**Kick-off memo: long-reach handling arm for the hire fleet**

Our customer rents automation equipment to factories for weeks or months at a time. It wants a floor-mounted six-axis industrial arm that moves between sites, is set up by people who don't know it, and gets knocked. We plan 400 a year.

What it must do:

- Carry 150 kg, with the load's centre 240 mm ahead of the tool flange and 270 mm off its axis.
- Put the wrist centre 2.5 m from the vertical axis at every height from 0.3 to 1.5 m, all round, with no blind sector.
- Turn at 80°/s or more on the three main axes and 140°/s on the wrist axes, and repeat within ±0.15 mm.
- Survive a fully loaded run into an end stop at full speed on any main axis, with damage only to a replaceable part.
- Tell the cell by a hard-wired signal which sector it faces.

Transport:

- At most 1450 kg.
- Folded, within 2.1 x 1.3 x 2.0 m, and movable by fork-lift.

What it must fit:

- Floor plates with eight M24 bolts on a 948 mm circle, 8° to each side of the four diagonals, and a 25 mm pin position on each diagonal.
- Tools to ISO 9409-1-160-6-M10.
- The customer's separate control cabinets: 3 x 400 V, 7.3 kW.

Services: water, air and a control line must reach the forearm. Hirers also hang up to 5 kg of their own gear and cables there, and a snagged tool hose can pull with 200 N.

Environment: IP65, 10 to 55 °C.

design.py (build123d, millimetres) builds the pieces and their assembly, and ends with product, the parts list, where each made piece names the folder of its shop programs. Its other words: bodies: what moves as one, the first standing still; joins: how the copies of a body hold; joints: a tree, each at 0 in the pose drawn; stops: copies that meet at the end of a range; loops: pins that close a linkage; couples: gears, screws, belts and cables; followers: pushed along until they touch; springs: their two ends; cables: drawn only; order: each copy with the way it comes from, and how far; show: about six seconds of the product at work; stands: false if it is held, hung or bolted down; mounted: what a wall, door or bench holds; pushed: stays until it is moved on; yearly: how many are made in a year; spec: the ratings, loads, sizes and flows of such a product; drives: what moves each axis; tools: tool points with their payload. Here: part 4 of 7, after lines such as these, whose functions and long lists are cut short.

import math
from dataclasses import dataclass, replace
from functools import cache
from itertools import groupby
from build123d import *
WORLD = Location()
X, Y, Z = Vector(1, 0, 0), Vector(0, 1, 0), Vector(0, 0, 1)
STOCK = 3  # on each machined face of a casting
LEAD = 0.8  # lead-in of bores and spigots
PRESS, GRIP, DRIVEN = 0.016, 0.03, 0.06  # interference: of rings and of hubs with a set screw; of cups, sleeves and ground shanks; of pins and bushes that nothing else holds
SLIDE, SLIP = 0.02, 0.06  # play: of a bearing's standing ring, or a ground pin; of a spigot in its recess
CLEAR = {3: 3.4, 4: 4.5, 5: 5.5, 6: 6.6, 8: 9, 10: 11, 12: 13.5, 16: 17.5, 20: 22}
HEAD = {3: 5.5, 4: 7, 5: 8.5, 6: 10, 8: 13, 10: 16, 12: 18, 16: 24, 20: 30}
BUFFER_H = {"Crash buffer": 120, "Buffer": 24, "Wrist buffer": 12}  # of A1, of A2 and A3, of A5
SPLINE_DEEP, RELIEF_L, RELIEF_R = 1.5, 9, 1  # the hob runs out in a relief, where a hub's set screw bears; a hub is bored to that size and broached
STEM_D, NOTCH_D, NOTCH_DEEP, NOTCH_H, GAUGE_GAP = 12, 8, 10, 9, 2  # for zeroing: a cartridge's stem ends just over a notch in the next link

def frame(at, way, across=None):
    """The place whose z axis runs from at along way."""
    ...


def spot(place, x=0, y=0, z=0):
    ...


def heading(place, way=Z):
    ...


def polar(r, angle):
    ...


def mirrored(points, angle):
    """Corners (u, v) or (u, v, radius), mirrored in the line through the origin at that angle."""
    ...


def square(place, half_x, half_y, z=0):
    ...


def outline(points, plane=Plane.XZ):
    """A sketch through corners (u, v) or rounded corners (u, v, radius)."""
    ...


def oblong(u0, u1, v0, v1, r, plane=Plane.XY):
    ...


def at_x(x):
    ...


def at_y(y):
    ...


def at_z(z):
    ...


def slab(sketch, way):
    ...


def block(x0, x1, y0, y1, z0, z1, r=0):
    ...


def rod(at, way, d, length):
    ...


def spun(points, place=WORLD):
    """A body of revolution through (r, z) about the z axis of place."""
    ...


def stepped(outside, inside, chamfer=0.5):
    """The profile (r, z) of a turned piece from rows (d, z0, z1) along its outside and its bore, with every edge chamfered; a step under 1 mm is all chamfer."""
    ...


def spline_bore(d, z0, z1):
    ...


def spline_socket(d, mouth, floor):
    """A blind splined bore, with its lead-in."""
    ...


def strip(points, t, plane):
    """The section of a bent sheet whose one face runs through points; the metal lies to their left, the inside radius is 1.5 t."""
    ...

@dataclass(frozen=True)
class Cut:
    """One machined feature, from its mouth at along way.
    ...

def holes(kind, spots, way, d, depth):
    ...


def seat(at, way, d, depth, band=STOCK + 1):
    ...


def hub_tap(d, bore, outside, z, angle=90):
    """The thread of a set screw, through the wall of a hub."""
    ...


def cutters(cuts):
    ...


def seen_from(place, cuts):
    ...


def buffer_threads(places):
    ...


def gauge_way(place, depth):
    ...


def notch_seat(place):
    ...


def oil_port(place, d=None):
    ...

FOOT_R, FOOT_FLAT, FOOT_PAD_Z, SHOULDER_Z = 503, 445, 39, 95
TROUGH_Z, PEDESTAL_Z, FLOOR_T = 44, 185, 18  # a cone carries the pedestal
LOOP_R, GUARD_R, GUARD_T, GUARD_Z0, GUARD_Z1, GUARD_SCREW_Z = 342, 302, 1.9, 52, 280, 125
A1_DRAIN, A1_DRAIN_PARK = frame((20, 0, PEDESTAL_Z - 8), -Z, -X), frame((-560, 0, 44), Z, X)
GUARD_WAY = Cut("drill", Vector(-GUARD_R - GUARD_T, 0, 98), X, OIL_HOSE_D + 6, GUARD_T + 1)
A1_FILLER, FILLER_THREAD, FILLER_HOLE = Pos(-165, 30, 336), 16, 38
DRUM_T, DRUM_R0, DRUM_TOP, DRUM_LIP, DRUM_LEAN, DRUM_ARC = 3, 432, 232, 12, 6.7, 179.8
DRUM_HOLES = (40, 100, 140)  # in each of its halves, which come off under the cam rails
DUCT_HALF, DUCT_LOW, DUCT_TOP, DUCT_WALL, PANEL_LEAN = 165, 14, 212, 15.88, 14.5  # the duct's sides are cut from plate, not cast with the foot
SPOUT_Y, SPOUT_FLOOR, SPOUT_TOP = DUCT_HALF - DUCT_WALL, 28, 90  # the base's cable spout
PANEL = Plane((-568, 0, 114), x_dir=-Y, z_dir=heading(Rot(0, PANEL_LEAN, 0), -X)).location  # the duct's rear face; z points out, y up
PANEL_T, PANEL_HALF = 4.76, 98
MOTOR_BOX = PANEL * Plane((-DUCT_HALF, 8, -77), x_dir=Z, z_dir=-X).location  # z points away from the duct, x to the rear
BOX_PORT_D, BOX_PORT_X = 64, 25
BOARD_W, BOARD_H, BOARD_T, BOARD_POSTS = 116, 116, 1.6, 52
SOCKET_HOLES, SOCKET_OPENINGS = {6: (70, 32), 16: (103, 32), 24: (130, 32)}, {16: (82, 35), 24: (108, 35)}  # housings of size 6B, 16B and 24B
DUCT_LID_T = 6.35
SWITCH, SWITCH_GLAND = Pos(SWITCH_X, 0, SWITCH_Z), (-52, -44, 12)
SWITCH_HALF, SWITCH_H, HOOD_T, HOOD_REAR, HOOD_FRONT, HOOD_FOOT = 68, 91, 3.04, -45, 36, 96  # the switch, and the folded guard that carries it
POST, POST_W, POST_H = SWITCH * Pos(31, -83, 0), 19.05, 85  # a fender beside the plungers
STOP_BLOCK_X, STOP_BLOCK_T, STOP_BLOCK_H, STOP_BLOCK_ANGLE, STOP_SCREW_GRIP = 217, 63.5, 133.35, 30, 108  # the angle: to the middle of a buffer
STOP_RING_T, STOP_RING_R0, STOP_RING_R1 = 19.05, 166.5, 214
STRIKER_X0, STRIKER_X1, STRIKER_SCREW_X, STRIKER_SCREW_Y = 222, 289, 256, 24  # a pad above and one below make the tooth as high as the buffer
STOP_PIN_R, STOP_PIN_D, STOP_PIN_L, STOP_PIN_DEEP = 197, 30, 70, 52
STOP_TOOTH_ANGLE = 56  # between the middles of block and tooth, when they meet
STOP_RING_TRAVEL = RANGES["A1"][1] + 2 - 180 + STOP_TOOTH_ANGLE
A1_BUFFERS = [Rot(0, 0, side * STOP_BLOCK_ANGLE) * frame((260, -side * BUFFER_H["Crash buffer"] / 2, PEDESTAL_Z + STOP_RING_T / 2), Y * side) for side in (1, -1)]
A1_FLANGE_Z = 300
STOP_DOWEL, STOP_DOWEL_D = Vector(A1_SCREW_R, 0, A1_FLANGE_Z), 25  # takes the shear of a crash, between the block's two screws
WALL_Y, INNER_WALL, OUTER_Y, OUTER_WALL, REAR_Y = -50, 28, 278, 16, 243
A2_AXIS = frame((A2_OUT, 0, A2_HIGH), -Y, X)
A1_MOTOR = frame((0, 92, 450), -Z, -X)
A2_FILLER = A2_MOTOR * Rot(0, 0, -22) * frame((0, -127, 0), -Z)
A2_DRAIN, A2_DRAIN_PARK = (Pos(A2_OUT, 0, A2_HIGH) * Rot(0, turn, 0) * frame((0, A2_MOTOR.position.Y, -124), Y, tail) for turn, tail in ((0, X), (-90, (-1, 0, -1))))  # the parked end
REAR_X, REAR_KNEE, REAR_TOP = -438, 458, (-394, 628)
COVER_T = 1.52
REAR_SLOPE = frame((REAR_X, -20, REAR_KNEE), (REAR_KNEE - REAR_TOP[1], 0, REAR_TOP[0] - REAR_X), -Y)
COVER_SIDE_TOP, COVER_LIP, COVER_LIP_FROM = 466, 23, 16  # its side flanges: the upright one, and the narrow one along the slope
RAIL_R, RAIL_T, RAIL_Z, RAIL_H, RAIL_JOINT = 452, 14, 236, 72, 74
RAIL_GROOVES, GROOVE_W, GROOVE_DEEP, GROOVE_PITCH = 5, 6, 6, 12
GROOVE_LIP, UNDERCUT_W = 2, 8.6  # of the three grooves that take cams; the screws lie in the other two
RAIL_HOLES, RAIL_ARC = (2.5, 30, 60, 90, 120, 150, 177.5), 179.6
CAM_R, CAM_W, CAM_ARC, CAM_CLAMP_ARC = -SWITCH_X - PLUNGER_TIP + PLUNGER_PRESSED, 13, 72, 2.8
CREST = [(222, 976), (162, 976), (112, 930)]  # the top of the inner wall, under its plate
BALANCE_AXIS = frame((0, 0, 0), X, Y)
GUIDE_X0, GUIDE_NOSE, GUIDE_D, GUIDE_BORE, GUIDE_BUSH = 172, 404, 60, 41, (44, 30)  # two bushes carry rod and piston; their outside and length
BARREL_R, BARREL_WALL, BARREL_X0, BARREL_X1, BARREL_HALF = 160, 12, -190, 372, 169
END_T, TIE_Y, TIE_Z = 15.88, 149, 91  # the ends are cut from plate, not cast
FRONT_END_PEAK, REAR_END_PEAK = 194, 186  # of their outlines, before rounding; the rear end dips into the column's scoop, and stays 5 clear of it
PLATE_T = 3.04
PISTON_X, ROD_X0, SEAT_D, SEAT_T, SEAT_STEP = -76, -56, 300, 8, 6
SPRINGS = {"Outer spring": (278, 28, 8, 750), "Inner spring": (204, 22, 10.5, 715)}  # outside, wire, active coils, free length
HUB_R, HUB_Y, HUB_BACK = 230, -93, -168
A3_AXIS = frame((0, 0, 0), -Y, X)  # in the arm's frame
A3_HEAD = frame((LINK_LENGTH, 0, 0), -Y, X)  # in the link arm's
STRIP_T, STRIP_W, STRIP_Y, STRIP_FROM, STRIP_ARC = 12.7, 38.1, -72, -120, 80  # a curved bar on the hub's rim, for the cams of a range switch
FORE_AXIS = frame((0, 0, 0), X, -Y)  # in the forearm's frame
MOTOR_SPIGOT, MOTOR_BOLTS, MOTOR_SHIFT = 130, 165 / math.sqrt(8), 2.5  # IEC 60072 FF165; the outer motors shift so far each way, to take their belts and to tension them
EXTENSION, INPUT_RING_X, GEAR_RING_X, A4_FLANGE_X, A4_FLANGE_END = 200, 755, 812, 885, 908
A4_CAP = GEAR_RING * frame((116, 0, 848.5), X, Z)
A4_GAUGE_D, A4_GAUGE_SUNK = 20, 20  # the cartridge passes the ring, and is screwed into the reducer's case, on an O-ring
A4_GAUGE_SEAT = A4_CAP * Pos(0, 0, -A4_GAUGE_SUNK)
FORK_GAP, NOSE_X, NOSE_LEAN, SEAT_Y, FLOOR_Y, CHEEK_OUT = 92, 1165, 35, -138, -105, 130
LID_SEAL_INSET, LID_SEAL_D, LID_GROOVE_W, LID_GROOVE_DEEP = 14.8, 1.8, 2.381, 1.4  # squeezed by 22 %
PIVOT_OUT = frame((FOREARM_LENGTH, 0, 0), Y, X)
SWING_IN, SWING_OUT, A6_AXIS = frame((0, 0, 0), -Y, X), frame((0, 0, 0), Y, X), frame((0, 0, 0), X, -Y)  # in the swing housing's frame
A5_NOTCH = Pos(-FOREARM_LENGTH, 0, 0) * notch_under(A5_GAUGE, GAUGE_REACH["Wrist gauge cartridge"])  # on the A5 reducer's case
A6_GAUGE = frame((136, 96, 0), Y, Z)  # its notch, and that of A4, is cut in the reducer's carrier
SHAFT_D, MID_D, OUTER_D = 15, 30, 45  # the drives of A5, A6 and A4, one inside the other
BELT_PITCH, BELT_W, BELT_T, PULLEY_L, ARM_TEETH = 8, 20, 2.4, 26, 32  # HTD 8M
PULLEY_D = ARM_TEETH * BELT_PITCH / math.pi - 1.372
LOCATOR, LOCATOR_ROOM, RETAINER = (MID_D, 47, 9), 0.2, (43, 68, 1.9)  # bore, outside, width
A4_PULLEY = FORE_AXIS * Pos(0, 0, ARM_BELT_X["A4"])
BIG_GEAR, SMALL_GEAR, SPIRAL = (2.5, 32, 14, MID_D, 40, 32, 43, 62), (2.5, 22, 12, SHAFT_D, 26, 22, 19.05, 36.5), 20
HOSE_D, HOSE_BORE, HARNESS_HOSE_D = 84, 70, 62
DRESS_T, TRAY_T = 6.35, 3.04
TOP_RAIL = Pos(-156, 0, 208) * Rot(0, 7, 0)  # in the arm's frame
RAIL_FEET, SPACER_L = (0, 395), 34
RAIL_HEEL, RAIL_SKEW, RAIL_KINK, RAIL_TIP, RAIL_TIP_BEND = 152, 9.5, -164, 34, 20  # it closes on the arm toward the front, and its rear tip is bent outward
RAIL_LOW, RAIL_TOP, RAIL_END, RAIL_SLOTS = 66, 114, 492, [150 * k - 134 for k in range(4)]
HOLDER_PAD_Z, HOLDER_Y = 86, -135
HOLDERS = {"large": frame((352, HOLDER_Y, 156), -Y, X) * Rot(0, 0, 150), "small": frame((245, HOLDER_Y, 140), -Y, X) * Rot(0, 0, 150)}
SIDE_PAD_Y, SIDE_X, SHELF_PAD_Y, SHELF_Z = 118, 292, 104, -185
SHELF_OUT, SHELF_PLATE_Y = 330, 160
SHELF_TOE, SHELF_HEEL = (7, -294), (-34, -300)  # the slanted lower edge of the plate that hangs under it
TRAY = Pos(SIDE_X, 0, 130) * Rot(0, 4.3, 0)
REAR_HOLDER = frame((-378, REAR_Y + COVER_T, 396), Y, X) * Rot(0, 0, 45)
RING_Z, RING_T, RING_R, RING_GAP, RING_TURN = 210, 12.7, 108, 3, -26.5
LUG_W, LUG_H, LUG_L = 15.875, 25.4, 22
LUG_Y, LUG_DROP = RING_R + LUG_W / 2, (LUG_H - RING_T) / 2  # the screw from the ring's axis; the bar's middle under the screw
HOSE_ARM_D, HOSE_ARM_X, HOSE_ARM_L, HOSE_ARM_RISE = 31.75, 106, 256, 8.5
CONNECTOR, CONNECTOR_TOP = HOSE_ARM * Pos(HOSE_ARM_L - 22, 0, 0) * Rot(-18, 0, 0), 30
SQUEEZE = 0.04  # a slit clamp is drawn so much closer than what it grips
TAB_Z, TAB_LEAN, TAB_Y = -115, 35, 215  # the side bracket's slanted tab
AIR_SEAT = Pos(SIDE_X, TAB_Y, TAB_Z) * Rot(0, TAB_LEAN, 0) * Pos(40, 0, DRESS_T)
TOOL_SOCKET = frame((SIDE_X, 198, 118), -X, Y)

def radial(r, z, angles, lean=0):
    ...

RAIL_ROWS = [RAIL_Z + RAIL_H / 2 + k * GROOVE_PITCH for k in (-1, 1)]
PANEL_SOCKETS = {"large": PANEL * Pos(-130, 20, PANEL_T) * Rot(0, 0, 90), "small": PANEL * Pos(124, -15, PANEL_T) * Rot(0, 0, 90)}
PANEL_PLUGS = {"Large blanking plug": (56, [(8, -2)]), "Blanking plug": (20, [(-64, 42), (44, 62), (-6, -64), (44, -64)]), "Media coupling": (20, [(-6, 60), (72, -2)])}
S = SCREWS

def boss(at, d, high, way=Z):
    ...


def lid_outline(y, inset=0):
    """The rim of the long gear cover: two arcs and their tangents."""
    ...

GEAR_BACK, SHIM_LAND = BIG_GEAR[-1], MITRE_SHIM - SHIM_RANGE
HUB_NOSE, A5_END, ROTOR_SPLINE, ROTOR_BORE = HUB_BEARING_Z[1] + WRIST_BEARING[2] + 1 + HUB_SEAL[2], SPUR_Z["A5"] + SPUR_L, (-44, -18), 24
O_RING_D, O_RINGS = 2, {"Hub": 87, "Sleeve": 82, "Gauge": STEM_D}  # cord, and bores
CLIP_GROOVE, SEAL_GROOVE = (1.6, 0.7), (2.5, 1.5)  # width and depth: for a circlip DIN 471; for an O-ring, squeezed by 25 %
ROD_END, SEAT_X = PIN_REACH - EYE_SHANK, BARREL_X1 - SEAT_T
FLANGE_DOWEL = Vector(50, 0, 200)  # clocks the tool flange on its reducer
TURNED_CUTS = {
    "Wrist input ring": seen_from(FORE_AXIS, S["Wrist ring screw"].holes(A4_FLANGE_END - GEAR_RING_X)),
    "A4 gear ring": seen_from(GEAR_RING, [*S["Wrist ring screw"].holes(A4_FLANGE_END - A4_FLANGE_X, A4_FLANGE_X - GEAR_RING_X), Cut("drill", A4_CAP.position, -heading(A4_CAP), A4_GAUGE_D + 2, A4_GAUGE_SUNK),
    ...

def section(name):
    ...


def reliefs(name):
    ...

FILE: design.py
def make_piston():
    """Seats both springs of the counterbalance."""
    with BuildPart() as piston:
        revolve(section("Piston"), Axis.Z)
    return piston.part


def make_piston_rod():
    """Ground and hard-chromed."""
    with BuildPart() as rod:
        revolve(section("Piston rod"), Axis.Z)
        add(reliefs("Piston rod"), mode=Mode.SUBTRACT)
        add(cutters(TURNED_CUTS["Piston rod"]), mode=Mode.SUBTRACT)
    return rod.part


def make_guide_sleeve():
    """Pressed into the front end; its two bushes guide rod and piston."""
    with BuildPart() as sleeve:
        revolve(section("Guide sleeve"), Axis.Z)
    return sleeve.part


def make_spring_seat():
    """Centres both springs, and the barrel on the guide sleeve."""
    with BuildPart() as disc:
        revolve(section("Spring seat"), Axis.Z)
    return disc.part


def make_pin_spacer():
    """Between the rod end's ring and the link arm."""
    with BuildPart() as spacer:
        revolve(section("Pin spacer"), Axis.Z)
    return spacer.part


def make_rail_spacer():
    """Under the top rail's front foot."""
    with BuildPart() as spacer:
        revolve(section("Rail spacer"), Axis.Z)
    return spacer.part


def coil(name):
    outside, wire = SPRINGS[name][:2]
    with BuildPart() as spring:
        Cylinder(outside / 2, spring_length(name), align=(Align.CENTER, Align.CENTER, Align.MIN))
        Hole(outside / 2 - wire)
    return spring.part


def make_outer_spring():
    return coil("Outer spring")


def make_inner_spring():
    return coil("Inner spring")


def spring_length(name):
    return SEAT_X - PISTON_X - 2 * SEAT_STEP * (name == "Inner spring")


def spring_ends(name):
    return [(PISTON_X + SEAT_X + side * spring_length(name)) / 2 for side in (-1, 1)]


# ================================================================ sheet, plate and sections

def drum_section():
    """Across the drum: radius and height."""
    low, slope = SHOULDER_Z + 0.2, math.tan(math.radians(DRUM_LEAN))
    r = lambda z: DRUM_R0 - (z - low) * slope
    under, lip = DRUM_TOP - DRUM_T, r(DRUM_TOP) - DRUM_LIP
    return [(r(low), low), (r(low) + DRUM_T, low), (r(under) + DRUM_T, under), (r(DRUM_TOP), DRUM_TOP), (lip, DRUM_TOP), (lip, under), (r(under), under)]


def drum_cuts():
    return seen_from(Rot(0, 0, (180 - DRUM_ARC) / 2), S["Drum screw"].holes()[:len(DRUM_HOLES)])


def make_base_drum():
    with BuildPart() as drum:
        revolve(outline(drum_section()), Axis.Z, DRUM_ARC)
        add(cutters(drum_cuts()), mode=Mode.SUBTRACT)
    return drum.part


def stop_wedge(angle, x0, x1, corner=()):
    """The corners of block or tooth: each flank lies square to a buffer whose middle is at that angle."""
    side = [(x, (x * math.sin(math.radians(angle)) - BUFFER_H["Crash buffer"] / 2) / math.cos(math.radians(angle)), *corner) for x in (x0, x1)]
    return side + mirrored(side[::-1], 0)


def tooth_outline(x0):
    return outline(mirrored(stop_wedge(STOP_TOOTH_ANGLE - STOP_BLOCK_ANGLE, x0, STRIKER_X1, (2,)), 90), Plane.XY)


def make_a1_stop_ring():
    notch = STOP_RING_TRAVEL + math.degrees(math.asin(STOP_PIN_D / 2 / STOP_PIN_R))
    with BuildPart() as stop:
        with BuildSketch(at_z(PEDESTAL_Z)):
            Circle(STOP_RING_R1)
            add(outline([(0, 0), polar(4 * STOP_RING_R1, -notch), polar(4 * STOP_RING_R1, notch)], Plane.XY), mode=Mode.SUBTRACT)  # the pin stands in this notch
            Circle(STOP_PIN_R - STOP_PIN_D / 2 - 1)
            add(tooth_outline(STOP_RING_R1 - 14))
            Circle(STOP_RING_R0, mode=Mode.SUBTRACT)
        extrude(amount=STOP_RING_T)
        add(cutters(S["Striker screw"].holes()), mode=Mode.SUBTRACT)
    return stop.part


def make_striker_pad():
    with BuildPart() as pad:
        extrude(tooth_outline(STRIKER_X0).moved(Pos(0, 0, PEDESTAL_Z)), STOP_RING_T, dir=Z)
        add(cutters(S["Striker screw"].holes()), mode=Mode.SUBTRACT)
    return pad.part


def stop_block_cuts():
    """The screws' heads are sunk, and the inner edge is stepped back to pass the stop pin's boss."""
    screws, low = S["A1 stop screw"], A1_FLANGE_Z - STOP_BLOCK_H
    return [Cut("face", Vector(STOP_BLOCK_X - 1, 0, low), Z, 20, PEDESTAL_Z + 5 - low, long=140, across=Y), *screws.sinks(STOP_BLOCK_H - STOP_SCREW_GRIP, 26), *screws.holes(depth=STOP_SCREW_GRIP),
            Cut("ream", STOP_DOWEL, -Z, STOP_DOWEL_D, 26), *buffer_threads(A1_BUFFERS)]


def stop_block_blank():
    with BuildPart() as stop:
        extrude(outline(stop_wedge(STOP_BLOCK_ANGLE, STOP_BLOCK_X, STOP_BLOCK_X + STOP_BLOCK_T), at_z(A1_FLANGE_Z)), STOP_BLOCK_H, dir=-Z)
    return stop.part


def make_a1_stop_block():
    with BuildPart() as stop:
        add(stop_block_blank())
        add(cutters(stop_block_cuts()), mode=Mode.SUBTRACT)
    return stop.part


GUARD_ARC = 359.8  # the seam is welded


def make_loop_guard():
    with BuildPart() as guard:
        revolve(oblong(GUARD_R, GUARD_R + GUARD_T, GUARD_Z0, GUARD_Z1, 0, Plane.XZ), Axis.Z, GUARD_ARC)
        add(cutters([*S["Guard screw"].holes(-1), GUARD_WAY]), mode=Mode.SUBTRACT)
    return guard.part


def rail_section():
    """Across the cam rail: outward from its middle, and up."""
    face = []
    for k in range(RAIL_GROOVES):
        flank = [(0, GROOVE_W), *([(GROOVE_DEEP, GROOVE_W)] if k % 2 else [(GROOVE_LIP, GROOVE_W), (GROOVE_LIP, UNDERCUT_W), (GROOVE_DEEP, UNDERCUT_W)])]
        face += [(RAIL_T / 2 - deep, (k - (RAIL_GROOVES - 1) / 2) * GROOVE_PITCH + side * wide / 2) for side in (-1, 1) for deep, wide in flank[::-side]]
    return [(-RAIL_T / 2, -RAIL_H / 2), (RAIL_T / 2, -RAIL_H / 2), *face, (RAIL_T / 2, RAIL_H / 2), (-RAIL_T / 2, RAIL_H / 2)]


def rail_cuts():
    return [Cut("drill", p, w, CLEAR[5], RAIL_T + 1) for z in RAIL_ROWS for p, w in zip(*radial(RAIL_R, z, [a - (180 - RAIL_ARC) / 2 for a in RAIL_HOLES]))]


def make_cam_rail():
    with BuildPart() as rail:
        revolve(outline([(RAIL_R - RAIL_T / 2 + u, RAIL_Z + RAIL_H / 2 + v) for u, v in rail_section()]), Axis.Z, RAIL_ARC)
        add(cutters(rail_cuts()), mode=Mode.SUBTRACT)
    return rail.part


def cam_section(top):
    """Radius and height: a foot that slides in the rail's groove, and the track that the plunger runs on."""
    lip, floor, face = RAIL_R - GROOVE_LIP, RAIL_R - GROOVE_DEEP + 0.6, RAIL_R + 0.3
    flank = [(floor, UNDERCUT_W / 2 - 0.4), (lip, UNDERCUT_W / 2 - 0.4), (lip, GROOVE_W / 2 - 0.3), (face, GROOVE_W / 2 - 0.3), (face, CAM_W / 2), (top, CAM_W / 2)]
    return [(r, -z) for r, z in flank] + flank[::-1]


def make_a1_cam_strip():
    with BuildPart() as cam:
        revolve(outline(cam_section(CAM_R)), Axis.Z, CAM_ARC)
    return cam.part


def make_switch_guard():
    """A hat section with two feet; a gusset is folded in from the rear of each side."""
    t, side, top = HOOD_T, SWITCH_HALF + HOOD_T, SWITCH_H + HOOD_T
    rear = HOOD_REAR + 2.5 * t
    with BuildPart() as guard:
        extrude(strip([(side, 2.5 * t), (side, top), (-side, top), (-side, 2.5 * t)], t, at_x(rear + 2)), HOOD_FRONT - rear - 2, dir=X)
        foot = slab(strip([(SWITCH_HALF, 20), (SWITCH_HALF, 0), (HOOD_FOOT, 0)], t, at_x(rear + 2)), X * 46)
        fold = slab(strip([(rear + 10, side), (HOOD_REAR, side), (HOOD_REAR, side - 3 * t)], t, at_z(12)), Z * (top - 24))
        gusset = slab(outline([(side - 3 * t, 12), (side - 3 * t, top - 12), (39, top - 12), (53, 12)], at_x(HOOD_REAR)), X * t)
        add([part for half in (foot, fold, gusset) for part in (half, half.mirror(Plane.XZ))])
        add(cutters(seen_from(SWITCH, S["Switch screw"].holes() + S["Switch guard screw"].holes())), mode=Mode.SUBTRACT)
    return guard.part


def post_cuts():
    return seen_from(POST, S["Post screw"].threads())


def make_switch_post():
    half = POST_W / 2
    with BuildPart() as post:
        extrude(outline([(-half, 0), (half, 0), (half, POST_H + half), (-half, POST_H - half)], at_y(-half)), POST_W, dir=Y)
        add(cutters(post_cuts()), mode=Mode.SUBTRACT)
    return post.part


def cam_strip_cuts():
    return seen_from(Rot(0, 0, STRIP_FROM), S["Cam strip screw"].holes())


def make_a2_cam_strip():
    with BuildPart() as bar:
        revolve(oblong(HUB_R, HUB_R + STRIP_T, -STRIP_Y, STRIP_W - STRIP_Y, 0, Plane.XZ), Axis.Z, STRIP_ARC)
        add(cutters(cam_strip_cuts()), mode=Mode.SUBTRACT)
    return bar.part


def barrel_end_outline(z, top):
    ear = (BARREL_HALF - 1, 103)
    return outline([(ear[0], -ear[1], 18), (*ear, 18), (0, top, 171), (-ear[0], ear[1], 18), (-ear[0], -ear[1], 18), (0, -top, 171)], at_z(z))


SHEET_CUTS = {  # drilled and tapped after cutting and bending
    "Connector panel": seen_from(PANEL, S["Panel socket screw"].threads(PANEL_T + 1))
    + holes("drill", [(x + side * (d / 2 + 9), y, PANEL_T) for d, places in PANEL_PLUGS.values() for x, y in places for side in (-1, 1)], -Z, 3.3, PANEL_T + 1),
    "Duct lid": S["Switch guard screw"].threads(DUCT_LID_T + 1),
    "Duct side": [c for name, depth in (("Panel screw", None), ("Duct lid screw", None), ("Duct side screw", DUCT_WALL + 1), ("Motor box screw", DUCT_WALL + 1)) for c in S[name].threads(depth) if c.at.Y > 0],
    "Balance rear end": seen_from(BALANCE_AXIS, S["Tie bolt"].holes(depth=END_T) + S["End plate screw"].threads(END_T + 1)),
    "Balance front end": [*seen_from(BALANCE_AXIS, S["Tie bolt"].threads(END_T + 1)), seat((0, 0, BARREL_X1), Z, GUIDE_D, END_T + 0.5)],
    "Crest plate": S["Crest plate screw"].holes(),
    "Holder bracket": S["Arm holder screw"].threads(DRESS_T + 1),
    "Side bracket": S["Tray screw"].threads(DRESS_T + 1) + S["Tool socket screw"].threads(DRESS_T + 1) + [Cut("tap", AIR_SEAT.position, -heading(AIR_SEAT), 16, DRESS_T + 1)],
}


def make_connector_panel():
    with BuildPart() as panel:
        with BuildSketch():
            RectangleRounded(2 * DUCT_HALF, 2 * PANEL_HALF, 5)
            for d, places in PANEL_PLUGS.values():
                with Locations(*places):
                    Circle(d / 2, mode=Mode.SUBTRACT)
            with Locations(*[PANEL.inverse() * s * Pos(0, 0, -PANEL_T) for s in PANEL_SOCKETS.values()]):
                RectangleRounded(*SOCKET_OPENINGS[16], 3, mode=Mode.SUBTRACT)
            with Locations(*[(x, -PANEL_HALF) for x in (-132, 92, 128)]):
                SlotOverall(48, 12, 90, mode=Mode.SUBTRACT)
        extrude(amount=PANEL_T)
        add(cutters(seen_from(PANEL, S["Panel screw"].holes()) + SHEET_CUTS["Connector panel"]), mode=Mode.SUBTRACT)
    return panel.part


def make_duct_side():
    rear = [spot(PANEL, 0, (z - PANEL.position.Z) / math.cos(math.radians(PANEL_LEAN))) for z in (DUCT_TOP, DUCT_LOW)]
    with BuildPart() as side:
        extrude(outline([*[(p.X, p.Z) for p in rear], (-424, DUCT_LOW), (-412, 110), (-412, DUCT_TOP)], at_y(SPOUT_Y)), DUCT_WALL, dir=Y)
        add([rod(spot(MOTOR_BOX, BOX_PORT_X, 0, 1), -Y, BOX_PORT_D, 20), *cutters(SHEET_CUTS["Duct side"])], mode=Mode.SUBTRACT)
    return side.part


def make_crest_plate():
    with BuildPart() as plate:
        extrude(strip(CREST[::-1], DRESS_T, at_y(WALL_Y - 8)), INNER_WALL + 18, dir=Y)
        add(cutters(SHEET_CUTS["Crest plate"]), mode=Mode.SUBTRACT)
    return plate.part


def make_duct_lid():
    with BuildPart() as lid:
        extrude(oblong(-542, -418, -DUCT_HALF, DUCT_HALF, 4, at_z(DUCT_TOP)), DUCT_LID_T, dir=Z)
        add([rod((0, 0, DUCT_TOP - 1), Z, 2 * DRUM_R0 + 12, 9), *cutters(S["Duct lid screw"].holes() + S["Post screw"].holes() + SHEET_CUTS["Duct lid"])], mode=Mode.SUBTRACT)
    return lid.part

def make_rear_cover():
    bend, edge, slope = REAR_Y - 1.5 * COVER_T, REAR_SLOPE.position.Y - REAR_Y, math.dist((REAR_X, REAR_KNEE), REAR_TOP)
    with BuildPart() as cover:
        extrude(strip([(REAR_X, 336), (REAR_X, REAR_KNEE), REAR_TOP], COVER_T, at_y(-32)), bend + 32, dir=Y)
        extrude(strip([(REAR_X, 200), (REAR_X, REAR_Y), (-400, REAR_Y)], COVER_T, at_z(336)), 118, dir=Z)
        extrude(oblong(REAR_X + 12, -318, 336, COVER_SIDE_TOP, 0, at_y(REAR_Y)), COVER_T, dir=Y)
        add(slab(strip([(edge, -COVER_LIP), (edge, 0), (edge + 40, 0)], COVER_T, at_y(COVER_LIP_FROM)), Y * (slope - COVER_LIP_FROM)).moved(REAR_SLOPE))
        add([rod(spot(REAR_HOLDER, 0, 0, 1), -Y, HOSE_BORE, 4), *cutters(S["Rear cover screw"].holes() + S["Cover side screw"].holes() + S["Rear holder screw"].holes(8))], mode=Mode.SUBTRACT)
    return cover.part


def make_balance_rear_end():
    with BuildPart() as end:
        extrude(barrel_end_outline(BARREL_X0 - END_T, REAR_END_PEAK), END_T, dir=Z)
        add([rod((0, 0, BARREL_X0 - 20), Z, 200, 30), *cutters(SHEET_CUTS["Balance rear end"])], mode=Mode.SUBTRACT)
    return end.part


@cache
def balance_front_end_blank():
    with BuildPart() as end:
        extrude(barrel_end_outline(BARREL_X1, FRONT_END_PEAK), END_T, dir=Z)
        add(rod((0, 0, BARREL_X1 - 1), Z, GUIDE_D - 2 * STOCK, 30), mode=Mode.SUBTRACT)
    return end.part


def make_balance_front_end():
    with BuildPart() as end:
        add(balance_front_end_blank())
        add(cutters(SHEET_CUTS["Balance front end"]), mode=Mode.SUBTRACT)
    return end.part


def make_balance_end_plate():
    with BuildPart() as plate:
        add(rod((0, 0, BARREL_X0 - END_T), -Z, 278, PLATE_T))
        add(cutters(seen_from(BALANCE_AXIS, S["End plate screw"].holes())), mode=Mode.SUBTRACT)
    return plate.part


def make_top_rail():
    skew, t = Pos(0, RAIL_HEEL, 0) * Rot(0, 0, -RAIL_SKEW), DRESS_T
    legs = [x / math.cos(math.radians(RAIL_SKEW)) for x in RAIL_FEET]
    edge = [p for x in legs for p in ((x - 54, RAIL_LOW, 30), (x - 27, 40, 16), (x - 27, 24), (x + 27, 24), (x + 27, 40, 16), (x + 54, RAIL_LOW, 30))]
    with BuildPart() as upright:
        extrude(outline([(RAIL_KINK + 40, RAIL_LOW), *edge, (RAIL_END, RAIL_LOW, 3), (RAIL_END, RAIL_TOP, 3), (RAIL_KINK + 40, RAIL_TOP)]), t, dir=-Y)
        extrude(strip([(RAIL_KINK + 42, 0), (RAIL_KINK, 0), tuple(Vector(RAIL_KINK, 0) + Vector(*polar(RAIL_TIP, 180 - RAIL_TIP_BEND)))[:2]], t, at_z(RAIL_LOW)), RAIL_TOP - RAIL_LOW, dir=Z)
        for x in legs:
            extrude(strip([(-30, 0), (0, 0), (0, 26)], t, at_x(x - 27)), 54, dir=X)
        with BuildSketch(Plane.XZ):
            with Locations(*[(x, 100) for x in RAIL_SLOTS], (RAIL_END - 18, 100), (RAIL_END - 24, 80)):
                Circle(7)
            for x in RAIL_SLOTS:
                SlotArc(Edge.make_three_point_arc(*[Vector(x, 117) + Vector(*polar(37, a)) for a in (255, 270, 285)]), 12)
        extrude(amount=t, mode=Mode.SUBTRACT)
    with BuildPart() as rail:
        add(upright.part.moved(skew))
        for foot, x in zip(RAIL_FEET, legs):
            extrude(outline([(foot - 27, -50, 5), (foot + 27, -50, 5), *[tuple(spot(skew, x + side * 27, -30))[:2] for side in (1, -1)]], Plane.XY), t, dir=Z)
        add(cutters(seen_from(TOP_RAIL, S["Top rail screw"].holes() + S["Rail spacer screw"].holes(depth=DRESS_T))), mode=Mode.SUBTRACT)
    return rail.part


def make_holder_bracket():
    foot = HOLDER_PAD_Z + 2.5 * DRESS_T
    with BuildPart() as bracket:
        extrude(strip([(HOLDER_Y, foot + 4), (HOLDER_Y, HOLDER_PAD_Z), (40, HOLDER_PAD_Z)], DRESS_T, at_x(322)), 60, dir=X)
        extrude(outline([(190, foot, 8), (420, foot, 8), (420, 170, 30), (375, 210, 30), (300, 210, 30), (190, 175, 12)], at_y(HOLDER_Y)), DRESS_T, dir=Y)
        add([rod(spot(HOLDERS[size], 0, 0, 1), Y, d, 8) for size, d in (("large", HOSE_BORE), ("small", HARNESS_HOSE_D - 10))], mode=Mode.SUBTRACT)
        add(cutters(S["Holder bracket screw"].holes() + SHEET_CUTS["Holder bracket"]), mode=Mode.SUBTRACT)
    return bracket.part


def make_side_bracket():
    t, root = DRESS_T, SIDE_PAD_Y + 2.5 * DRESS_T
    under = [spot(TRAY, x, 0, -TRAY_T) for x in (50, 0)]
    knee = (SIDE_X, under[1].Z + (under[1].X - SIDE_X) * math.tan(math.radians(4.3)))
    with BuildPart() as bracket:
        extrude(outline([(root, -250, 4), (184, -250, 4), (184, -100), (238, -100), (238, 142, 4), (157, 142, 4), (157, 108), (85, 108), (85, 76, 4), (root, 70)], at_x(SIDE_X)), t, dir=X)
        for p in S["Side bracket screw"].spots:
            extrude(strip([(SIDE_X - 46, SIDE_PAD_Y), (SIDE_X + t, SIDE_PAD_Y), (SIDE_X + t, root + 10)], t, at_z(p.Z - 20)), 40, dir=Z)
        extrude(strip([(under[0].X, under[0].Z), knee, (SIDE_X, 100)], t, at_y(85)), 65, dir=Y)
        extrude(strip([(SIDE_X, -90), (SIDE_X, TAB_Z), (SIDE_X + polar(145, -TAB_LEAN)[0], TAB_Z + polar(145, -TAB_LEAN)[1])], t, at_y(TAB_Y - 23)), 46, dir=Y)
        add(rod((384, 215, -166), Vector(*polar(1, -125)).rotate(Axis.X, 90), 26, 20), mode=Mode.SUBTRACT)  # the water hose passes here
        add(rod(spot(TOOL_SOCKET, 0, 0, 1), X, 24, t + 2), mode=Mode.SUBTRACT)
        add(cutters(S["Side bracket screw"].holes() + SHEET_CUTS["Side bracket"]), mode=Mode.SUBTRACT)
    return bracket.part


def make_hose_tray():
    with BuildPart() as tray:
        extrude(strip([(160, -42), (160, 0), (60, 0)], TRAY_T, at_x(12)), 598, dir=X)
        extrude(oblong(590, 648, 60, 146, 5, at_z(-TRAY_T)), TRAY_T, dir=Z)
        add(cutters(seen_from(TRAY, S["Tray screw"].holes())), mode=Mode.SUBTRACT)
    return tray.part


def make_shelf_plate():
    """It hangs under the shelf by a flange."""
    top, t = SHELF_Z - DRESS_T, DRESS_T
    knee = top - 2.5 * t - 2
    with BuildPart() as plate:
        extrude(strip([(SHELF_PLATE_Y, knee), (SHELF_PLATE_Y, top), (SHELF_PLATE_Y - 40, top)], t, at_x(-74)), 130, dir=X)
        extrude(outline([(-74, knee), SHELF_HEEL, SHELF_TOE, (56, knee)], at_y(SHELF_PLATE_Y)), t, dir=-Y)
        add(rod((-14, SHELF_PLATE_Y + 1, -270), -Y, 16, t + 2), mode=Mode.SUBTRACT)
    return plate.part


def make_shelf_foot():
    """A narrow runner along the plate's slanted edge, with its tail bent down."""
    toe, run = Vector(*SHELF_TOE), (Vector(*SHELF_HEEL) - Vector(*SHELF_TOE)).normalized()
    knee = toe + run * 62
    with BuildPart() as foot:
        extrude(strip([tuple(p)[:2] for p in (toe, knee, knee + run.rotate(Axis.Z, 24) * 22)], TRAY_T, at_y(SHELF_PLATE_Y - DRESS_T)), 28, dir=Y)
    return foot.part


def make_shelf_arm():
    with BuildPart() as arm:
        extrude(outline([(6, 223, 3), (246, 223, 3), (266, 320, 3), (6, 320, 3)], at_z(SHELF_Z)), DRESS_T, dir=Z)
    return arm.part


def make_shelf():
    t, under = DRESS_T, SHELF_Z - DRESS_T
    root, knee = SHELF_PAD_Y + 2.5 * t + 4, under + 2.5 * t + 2
    with BuildPart() as shelf:
        extrude(strip([(SHELF_PAD_Y, knee), (SHELF_PAD_Y, under), (root, under)], t, at_x(-86)), 150, dir=X)
        extrude(outline([(-86, knee), (64, knee), (64, -144, 8), (-66, -144, 3), (-66, -128, 3), (-86, -128, 3)], at_y(SHELF_PAD_Y)), t, dir=Y)
        extrude(outline([(-86, root), (64, root), (28, SHELF_OUT, 6), (-62, SHELF_OUT, 6)], at_z(under)), t, dir=Z)
        add(cutters(S["Shelf screw"].holes()), mode=Mode.SUBTRACT)
    return shelf.part


RING_LUG_HOLE = Cut("drill", Vector(0, 0, LUG_L), -Z, CLEAR[6], LUG_L + 1)


def half_ring(fork):
    """Half of the clamp round the tool flange, with a flat for a lug at each end; the hose arm lies in its fork."""
    with BuildPart() as half:
        with BuildSketch(at_z(RING_Z)):
            Circle(RING_R)
            Rectangle(RING_GAP + 2 * LUG_L, 2 * RING_R)
            if fork:
                with Locations((RING_R + 8, 0)):
                    RectangleRounded(56, HOSE_ARM_D + 24, 5)
                with Locations((HOSE_ARM_X - 2, 0)):
                    Rectangle(60, HOSE_ARM_D, align=(Align.MIN, Align.CENTER), mode=Mode.SUBTRACT)
            Circle((180 - SQUEEZE) / 2, mode=Mode.SUBTRACT)
            split(bisect_by=Plane.YZ.offset(RING_GAP / 2))
        extrude(amount=RING_T)
    return half.part


def make_hose_ring():
    return half_ring(True)


def make_ring_half():
    return half_ring(False)


def make_ring_lug():
    with BuildPart() as lug:
        extrude(oblong(-LUG_DROP - LUG_H / 2, LUG_H / 2 - LUG_DROP, -LUG_W / 2, LUG_W / 2, 0), LUG_L, dir=Z)
        add(RING_LUG_HOLE.solid(), mode=Mode.SUBTRACT)
    return lug.part


def make_hose_arm():
    with BuildPart() as arm:
        with BuildSketch(Plane.YZ):
            Circle(HOSE_ARM_D / 2)
            Circle(HOSE_ARM_D / 2 - 3, mode=Mode.SUBTRACT)
        extrude(amount=HOSE_ARM_L)
    return arm.part


def make_hose_plate():
    """It fans out from the connector, and its lip is bent down."""
    lip, fan = polar(30, -12), (-72, 40)
    with BuildPart() as plate:
        extrude(outline([(-24, -44, 5), (24, -44, 5), (24, 10, 20), (fan[1], 46), (fan[0], 46), (-24, 10, 20)], at_z(CONNECTOR_TOP)), TRAY_T, dir=Z)
        extrude(strip([(46, CONNECTOR_TOP), (54, CONNECTOR_TOP), (54 + lip[0], CONNECTOR_TOP + lip[1])], TRAY_T, at_x(fan[0])), fan[1] - fan[0], dir=X)
        add(cutters(seen_from(CONNECTOR, S["Hose plate screw"].holes())), mode=Mode.SUBTRACT)
    return plate.part


def make_bearing_retainer():
    """Holds the outer ring of the A6 tube's ball bearing in the A4 pulley."""
    bore, outside, t = RETAINER
    with BuildPart() as plate:
        with BuildSketch():
            Circle(outside / 2)
            Circle(bore / 2, mode=Mode.SUBTRACT)
        extrude(amount=-t)
        add(cutters(seen_from(A4_PULLEY, S["Retainer screw"].holes())), mode=Mode.SUBTRACT)
    return plate.part


def make_resolver_board():
    with BuildPart() as board:
        with BuildSketch():
            RectangleRounded(BOARD_W, BOARD_H, 3)
            with GridLocations(2 * BOARD_POSTS, 2 * BOARD_POSTS, 2, 2):
                Circle(1.6, mode=Mode.SUBTRACT)
        extrude(amount=BOARD_T)
    return board.part


# ================================================================ bought parts

def make_screw(screws):
    d, length = screws.d, screws.length
    with BuildPart() as screw:
        if screws.standard == "ROD":
            add(rod((0, 0, 0), -Z, d, length))
            return screw.part
        shank = [(0, -length), (d / 2 - 0.6, -length), (d / 2, 0.6 - length), (d / 2, 0)]
        high, r = {"ISO4762": (d, HEAD[d] / 2), "ISO7380": (0.55 * d, {4: 3.8, 5: 4.75, 6: 5.25, 8: 7, 10: 8.75}.get(d)), "ISO4017": (0.625 * d, 0.85 * d)}[screws.standard]
        revolve(outline(shank + ([(r, 0), (r, 0.1 * d), (0.5 * r + 0.1 * d, high), (0, high)] if screws.standard == "ISO7380" else [(r, 0), (r, 0.92 * high), (r - 0.08 * d, high), (0, high)])), Axis.Z)
        with BuildSketch(at_z(high)):
            if screws.standard == "ISO4017":
                Circle(d)
                RegularPolygon(0.75 * d, 6, major_radius=False, mode=Mode.SUBTRACT)
            else:
                RegularPolygon((0.41 if screws.standard == "ISO4762" else 0.31) * d, 6, major_radius=False)
        extrude(amount=-high * (1 if screws.standard == "ISO4017" else 0.55), mode=Mode.SUBTRACT)
    return screw.part


def make_nut(d, across, high):
    with BuildPart() as nut:
        with BuildSketch():
            RegularPolygon(across / 2, 6, major_radius=False)
            Circle(d / 2, mode=Mode.SUBTRACT)
        extrude(amount=high)
    return nut.part


def make_revolved(points, *cuts):
    with BuildPart() as part:
        revolve(outline(points), Axis.Z)
        if cuts:
            add(cutters(cuts), mode=Mode.SUBTRACT)
    return part.part


def race(r, z0, z1, high=1.5):
    """The line on which two rings of a unit run, with a step that keeps them together."""
    return [(r, z0), (r, z0 + (z1 - z0) / 3), (r + high, z0 + (z1 - z0) / 3), (r + high, z1 - (z1 - z0) / 3), (r, z1 - (z1 - z0) / 3), (r, z1)]


def opened(line, play=0.03):
    """The same line as the outer ring has it."""
    return [(r + play, z + {1: -play, 2: -play, 3: play, 4: play}.get(k, 0)) for k, (r, z) in enumerate(line)]


def make_bearing(bore, outside, width, part):
    """Between the faces of the two rings, cage and seals stand back."""
    back, land = 0.4, 0.15 * (outside - bore)
    line = race((bore + outside) / 4 - 0.75, back, width - back)
    rim, edge, line = (bore / 2, bore / 2 + land, line) if part == "inner" else (outside / 2, outside / 2 - 0.9 * land, opened(line))
    return make_revolved([(rim, 0), (edge, 0), (edge, back), *line, (edge, width - back), (edge, width), (rim, width)])


def make_ring(bore, outside, length, *cuts):
    return make_revolved(stepped([(outside, 0, length)], [(bore, 0, length)], min(0.5, length / 5)), *cuts)


def make_set_screw(d, length):
    with BuildPart() as screw:
        revolve(outline([(0, -length), (d / 2 - 0.12 * min(d, 5), -length), (d / 2, 0.12 * min(d, 5) - length), (d / 2, 0), (0, 0)]), Axis.Z)
        with BuildSketch():
            RegularPolygon(d / 4, 6, major_radius=False)
        extrude(amount=-0.39 * length, mode=Mode.SUBTRACT)
    return screw.part


def make_o_ring(bore):
    with BuildPart() as seal:
        Torus((bore + O_RING_D) / 2, O_RING_D / 2)
    return seal.part


def make_lip_seal(bore, outside, width):
    r, rim = bore / 2 - 0.2, outside / 2 + 0.1
    return make_revolved([(r + 1.5, 0), (rim, 0), (rim, width), (rim - 2, width), (rim - 2, 2), (r + 3, 2), (r + 3, width - 1), (r + 1, width - 1), (r, width - 2.5)])


def make_dowel(d, length):
    return make_revolved(stepped([(d + PRESS, -length / 2, length / 2)], [], LEAD))


def make_diamond_pin(d, length):
    """Its head bears on two lands, across x: the distance to the other seat, which lies along x, is left free."""
    with BuildPart() as pin:
        add(make_dowel(d, length))
        with BuildSketch():
            Circle(d)
            Polygon((0.35 * d, 0), (0, 0.75 * d), (-0.35 * d, 0), (0, -0.75 * d), align=None, mode=Mode.SUBTRACT)
        extrude(amount=length, mode=Mode.SUBTRACT)
    return pin.part


def make_circlip():
    d, (wide, deep) = MID_D, CLIP_GROOVE
    with BuildPart() as clip:
        with BuildSketch(at_z(0.05 - wide / 2)):
            with Locations((-0.7, 0)):
                Circle(d / 2 + 2.1)
            with Locations(*[(d / 2 + 1.6, y) for y in (-3.6, 3.6)]):
                Circle(2.6)
                Circle(1, mode=Mode.SUBTRACT)
            Circle(d / 2 - deep, mode=Mode.SUBTRACT)
            with Locations((d / 2, 0)):
                Rectangle(12, 2, mode=Mode.SUBTRACT)
        extrude(amount=wide - 0.1)
    return clip.part


def make_lid_seal():
    line = lid_outline(SEAT_Y + LID_GROOVE_DEEP - LID_SEAL_D / 2, LID_SEAL_INSET).outer_wire()
    with BuildPart() as seal:
        sweep(Face(Wire.make_circle(LID_SEAL_D / 2, Plane(line.position_at(0), z_dir=line.tangent_at(0)))), line)
    return seal.part


GEAR_TAP = hub_tap(4, MID_D - 2 * SPLINE_DEEP, BIG_GEAR[4], GEAR_BACK - RELIEF_L / 2)


def make_mitre_gear(gear, hand):
    """Apex at the origin, a tooth toward +x at the middle of the face; spiral teeth with spherical involute flanks. hand: 1 for right, -1 for left."""
    module, teeth, face, bore, hub, mouth, front, back = gear
    cone, pitch = module * teeth / math.sqrt(2), math.pi / 4
    base = math.asin(math.sin(pitch) * math.cos(math.radians(20)))
    tip, root = pitch + math.atan(module / cone), pitch - math.atan(1.25 * module / cone)
    roll = lambda g: math.acos(min(math.cos(g) / math.cos(base), 1)) / math.sin(base) - math.acos(min(math.tan(base) / math.tan(g), 1)) if g > base else 0
    on = lambda distance, g: (distance / math.cos(g - pitch) * math.sin(g), distance / math.cos(g - pitch) * math.cos(g))

    def ray(g, side):
        return Vector(*polar(math.sin(g), side * math.degrees((math.pi / 2 - 0.04) / teeth + roll(pitch) - roll(g))), math.cos(g))

    def across(distance):
        """A tooth's section, square to the pitch cone."""
        levels = [root - 0.01 + (tip - root + 0.01) * k / 5 for k in range(6)]
        left, right = ([ray(g, side) * (distance * math.sqrt(2) / ray(g, side).dot(X + Z)) for g in levels[::-side]] for side in (-1, 1))
        wire = Wire([Edge.make_spline(left), Edge.make_line(left[-1], right[0]), Edge.make_spline(right), Edge.make_line(right[-1], left[0])])
        return wire.rotate(Axis.Z, hand * math.degrees(math.tan(math.radians(SPIRAL)) * math.log(distance / (cone - face / 2)) / math.sin(pitch)))

    toe, heel = [on(cone - face - 0.3, g) for g in (root - 0.04, root)], [on(cone + 0.3, g) for g in (root, root - 0.03)]
    tooth, inside = Solid.make_loft([across(cone - face * k / 2) for k in range(3)]), bore / 2 - SPLINE_DEEP
    with BuildPart() as mitre:
        revolve(outline([(inside, front), (mouth / 2, front), (mouth / 2, toe[0][1]), *toe, *heel, (hub / 2, heel[1][1]), (hub / 2, back), (inside + LEAD, back), (inside, back - LEAD)]), Axis.Z)
        add([tooth.rotate(Axis.Z, 360 * k / teeth) for k in range(teeth)])
        add([spline_bore(bore, front - 1, back + 1)] + [GEAR_TAP.solid()] * (gear == BIG_GEAR), mode=Mode.SUBTRACT)
    return mitre.part


def make_belt(centres):
    r = PULLEY_D / 2 + 0.01
    with BuildPart() as belt:
        with BuildSketch():
            with Locations((centres / 2, 0)):
                SlotCenterToCenter(centres, 2 * (r + BELT_T))
                SlotCenterToCenter(centres, 2 * r, mode=Mode.SUBTRACT)
        extrude(amount=BELT_W)
    return belt.part


# servomotors: the flange lies in z = 0, the shaft points to +z. Half width, flange, body, end cover, cap, spigot, half screw pitch, hole, air gap, shaft
MOTORS = {"main": (98, 22, 200, 245, 262, 180, 76, 13.5, 124, 32), "wrist": (77.5, 14, 160, 187, 209, MOTOR_SPIGOT, MOTOR_BOLTS, 11, 84, 34)}
SOCKETS = {"main": {"power": ((128, -42, -143), Y), "resolver": ((112, 8, -215), Y)}, "wrist": {"power": ((104, -16, -122), Z), "resolver": ((102, 19, -172), Z)}}
PLUGS = {"Main plug": (27, 30, 80), "Power plug": (23, 27, 66), "Resolver plug": (17, 21, 48)}  # thread, diameter, length
MOTOR_PLUGS = {"main": {"power": "Main plug", "resolver": "Resolver plug"}, "wrist": {"power": "Power plug", "resolver": "Resolver plug"}}
ELBOW, PLUG_THREAD = 30, 10


def socket_mouth(kind, which):
    at, way = SOCKETS[kind][which]
    return frame(Vector(at) + way * ELBOW, way)


def plug_thread(name, place=WORLD, male=False):
    return {"male": male, "d": PLUGS[name][0], "pitch": 1, "from": tuple(place.position), "to": tuple(spot(place, 0, 0, PLUG_THREAD))}


def make_motor_plug(name):
    thread, d, length = PLUGS[name]
    return make_revolved(stepped([(d, 0, 0.3 * length), (d - 3, 0.3 * length, 0.36 * length), (d - 1, 0.36 * length, 0.8 * length), (d - 4, 0.8 * length, length)], [(thread, 0, PLUG_THREAD + 1), (0, PLUG_THREAD + 1, length)], 1))


def motor_rooms(kind):
    """Where rotor, brake and resolver lie inside a motor: diameter, from z, to z."""
    half, flange, body, cover, cap, spigot, pitch, hole, gap, shaft = MOTORS[kind]
    return {"rotor": (gap, 46 - body, -flange - 12), "brake": (1.5 * half, 4 - body, 38 - body), "resolver": (0.8 * half, 6 - cover, -body - 4)}


def screw_head(place, d):
    """Of a socket screw that belongs to a bought unit."""
    return (rod((0, 0, 0), Z, HEAD[d], d) - slab(outline([polar(0.46 * d, 60 * k) for k in range(6)], at_z(0.4 * d)), Z * d)).moved(place)


def make_motor(kind):
    half, flange, body, cover, cap, spigot, pitch, hole, gap, shaft = MOTORS[kind]
    notch, w = pitch - 0.8 * hole - 3, half - 2
    quarter = [(w, notch - 12, 4), (w - 8, notch, 3), (notch + 6, notch, 5), (notch, notch + 6, 5), (notch, w - 8, 3), (notch - 12, w, 4)]
    section = [(*polar(math.hypot(p[0], p[1]), math.degrees(math.atan2(p[1], p[0])) + turn), p[2]) for turn in (0, 90, 180, 270) for p in quarter]
    lid = [(0.98 * w, 0.5 * w), (0.68 * w, 0.6 * w), (0.45 * w, 0.97 * w)]
    lid = [(i * x * (0.84 if kind == "main" else 1), j * y * (0.84 if kind == "main" else 1), 4) for i, j in ((1, 1), (-1, 1), (-1, -1), (1, -1)) for x, y in lid[::i * j]]
    with BuildPart() as motor:
        extrude(oblong(-half, half, -half, half, 14), flange, dir=-Z)
        extrude(outline([(0.985 * x, 0.985 * y, r) for x, y, r in section], at_z(-flange)), body - flange, dir=-Z)
        for start, end in ((flange, flange + 22), (flange + 23, body - 42), (body - 41, body)):  # front shield, stator and brake, with their seams
            extrude(outline(section, at_z(-start)), end - start, dir=-Z)
        extrude(outline(lid, at_z(-body)), cover - body, dir=-Z)
        chamfer(motor.faces().sort_by(Axis.Z)[0].edges(), 2.5)
        for side in (-1, 1):  # the cover's ledges, each with a screw
            head = Vector(-side * 0.36 * w, side * 0.86 * lid[2][1], 10 - cover)
            add(slab(outline([(0.68 * head.Y, -cover - 1), (0.8 * head.Y, head.Z), (side * half, head.Z), (side * half, -cover - 1)], at_x(-half)), X * 2 * half), mode=Mode.SUBTRACT)
            add(screw_head(frame(head, -Z), 5))
        ties = [Rot(0, 0, turn) * frame((w - 7, notch - 10, 12 - body), -Z) for turn in (0, 90, 180, 270)]  # the rear shield's screws, each in a pocket
        add([rod(p.position, -Z, 16, 12) for p in ties], mode=Mode.SUBTRACT)
        add([screw_head(p, 6) for p in ties])
        add([rod((0, 0, 0), Z, spigot - SLIP, 3.5), spun([(0, -cover), (15, -cover), (15, 8 - cap), (18, 8 - cap), (18, -cap, 2), (0, -cap)])])
        for which, (at, way) in SOCKETS[kind].items():  # angled sockets
            at, (thread, d, _) = Vector(at), PLUGS[MOTOR_PLUGS[kind][which]]
            add([boss((0.6 * half, at.Y, at.Z), d + 1, at.X - 0.6 * half + d / 2, X), rod(at, way, d - 2, ELBOW), rod(at, way, thread, ELBOW + PLUG_THREAD)])
        add([rod((0, 0, z0), Z, d + (name == "rotor"), z1 - z0) for name, (d, z0, z1) in motor_rooms(kind).items()] + [rod((0, 0, 4 - cover), Z, shaft + 0.06, cover)], mode=Mode.SUBTRACT)
        slot = hole / 2 + MOTOR_SHIFT * (kind == "wrist")
        add([block(-hole / 2, hole / 2, -slot, slot, 0, flange + 2, hole / 2).moved(Pos(p)) for p in square(WORLD, pitch, pitch, -flange - 1)], mode=Mode.SUBTRACT)
        add(block(-9, 9, -1, 1, -cap - 1, 2 - cap), mode=Mode.SUBTRACT)  # the slot in the shaft's cap
    return motor.part


def make_motor_rotor(kind):
    (d, z0, z1), shaft, tail = motor_rooms(kind)["rotor"], MOTORS[kind][9], 5 - MOTORS[kind][3]
    with BuildPart() as rotor:
        add([rod((0, 0, z0 + 0.1), Z, d, z1 - z0 - 0.2), rod((0, 0, tail), Z, shaft, (58 if kind == "main" else 2) - tail)])
        if kind == "main":  # DIN 6885 key 10 x 8
            add(block(0, shaft / 2 + 3, -5, 5, 10, 54))
        else:  # a hollow shaft end
            add([rod((0, 0, 3), -Z, ROTOR_BORE, 3 - ROTOR_SPLINE[1]), *spline_socket(SHAFT_D, *ROTOR_SPLINE[::-1])], mode=Mode.SUBTRACT)
    return rotor.part


def make_motor_inside(kind, which):
    d, z0, z1 = motor_rooms(kind)[which]
    return make_revolved(stepped([(d, z0, z1)], [(MOTORS[kind][9] + 0.6, z0, z1)]))


def make_input_pinion(length):
    """The reducer's input, keyed on the motor's shaft and shut in between both."""
    with BuildPart() as pinion:
        revolve(outline(stepped([(44, 5, length)], [(32, 5, 58), (0, 58, length)], 1)), Axis.Z)
        add(block(0, 16 + 3.3, -5, 5, 4, 57), mode=Mode.SUBTRACT)
    return pinion.part


# cycloidal reducers: each a case and a carrier that run on the unit's own bearings
A1_RACE, A2_RACE, A3_RACE = race(166, 205, 298, 6), race(160, 84, 135, 6), race(120, 90, 149, 6)
A4_RACE, A5_RACE, A6_RACE = race(78, 816, 946, 4), race(68, 57, 86, 4), race(58, 131, 196, 3)
REDUCER_CUTS = {
    "A1 reducer case": [*S["A1 case screw"].holes(), *S["A1 stop screw"].holes(STOP_SCREW_GRIP), Cut("ream", STOP_DOWEL, Z, STOP_DOWEL_D, 25.5), *S["A1 motor screw"].threads(), Cut("spot", A1_MOTOR.position, -Z, 180, 5), Cut("spot", A1_MOTOR.position, -Z, 44.1, 153),
                        oil_port(A1_FILLER, FILLER_THREAD)],
    "A1 reducer carrier": [*S["A1 carrier screw"].threads(), oil_port(A1_DRAIN)],
    "A2 reducer case": seen_from(A3_AXIS, S["A2 case screw"].holes()),
    "A2 reducer carrier": seen_from(A2_AXIS, [*S["A2 carrier screw"].threads(), *S["A2 motor screw"].threads(), oil_port(A2_FILLER, FILLER_THREAD), oil_port(A2_DRAIN), oil_port(A2_DRAIN_PARK)]),
    "A3 reducer case": seen_from(A3_AXIS, S["A3 case screw"].holes()),
    "A3 reducer carrier": seen_from(A3_HEAD, [*S["A3 inner cluster screw"].threads(), *S["A3 outer cluster screw"].threads()]),
    "A4 reducer case": seen_from(FORE_AXIS, [*S["Wrist ring screw"].holes(depth=A4_FLANGE_END - A4_FLANGE_X), Cut("spot", A4_CAP.position, -heading(A4_CAP), A4_GAUGE_D + 2, A4_GAUGE_SUNK),
                                             Cut("spot", A4_GAUGE_SEAT.position, -heading(A4_CAP), STEM_D + 2 * SEAL_GROOVE[0], SEAL_GROOVE[1]), Cut("tap", A4_GAUGE_SEAT.position, -heading(A4_CAP), STEM_D, 19)]),
    "A4 reducer carrier": seen_from(FORE_AXIS, S["Hub bolt"].holes()),
    "A5 reducer case": seen_from(SWING_OUT, [*S["A5 case screw"].holes(), *S["A5 back screw"].threads(), notch_seat(A5_NOTCH)]),
    "A5 reducer carrier": seen_from(PIVOT_OUT, S["A5 carrier screw"].threads()),
    "A6 reducer case": seen_from(A6_AXIS, [*S["A6 case screw"].holes(), gauge_way(A6_GAUGE, 40)]),
    "A6 reducer carrier": [*seen_from(A6_AXIS, S["Tool flange screw"].threads()), Cut("ream", FLANGE_DOWEL, -Z, 8, 10.5)],
}
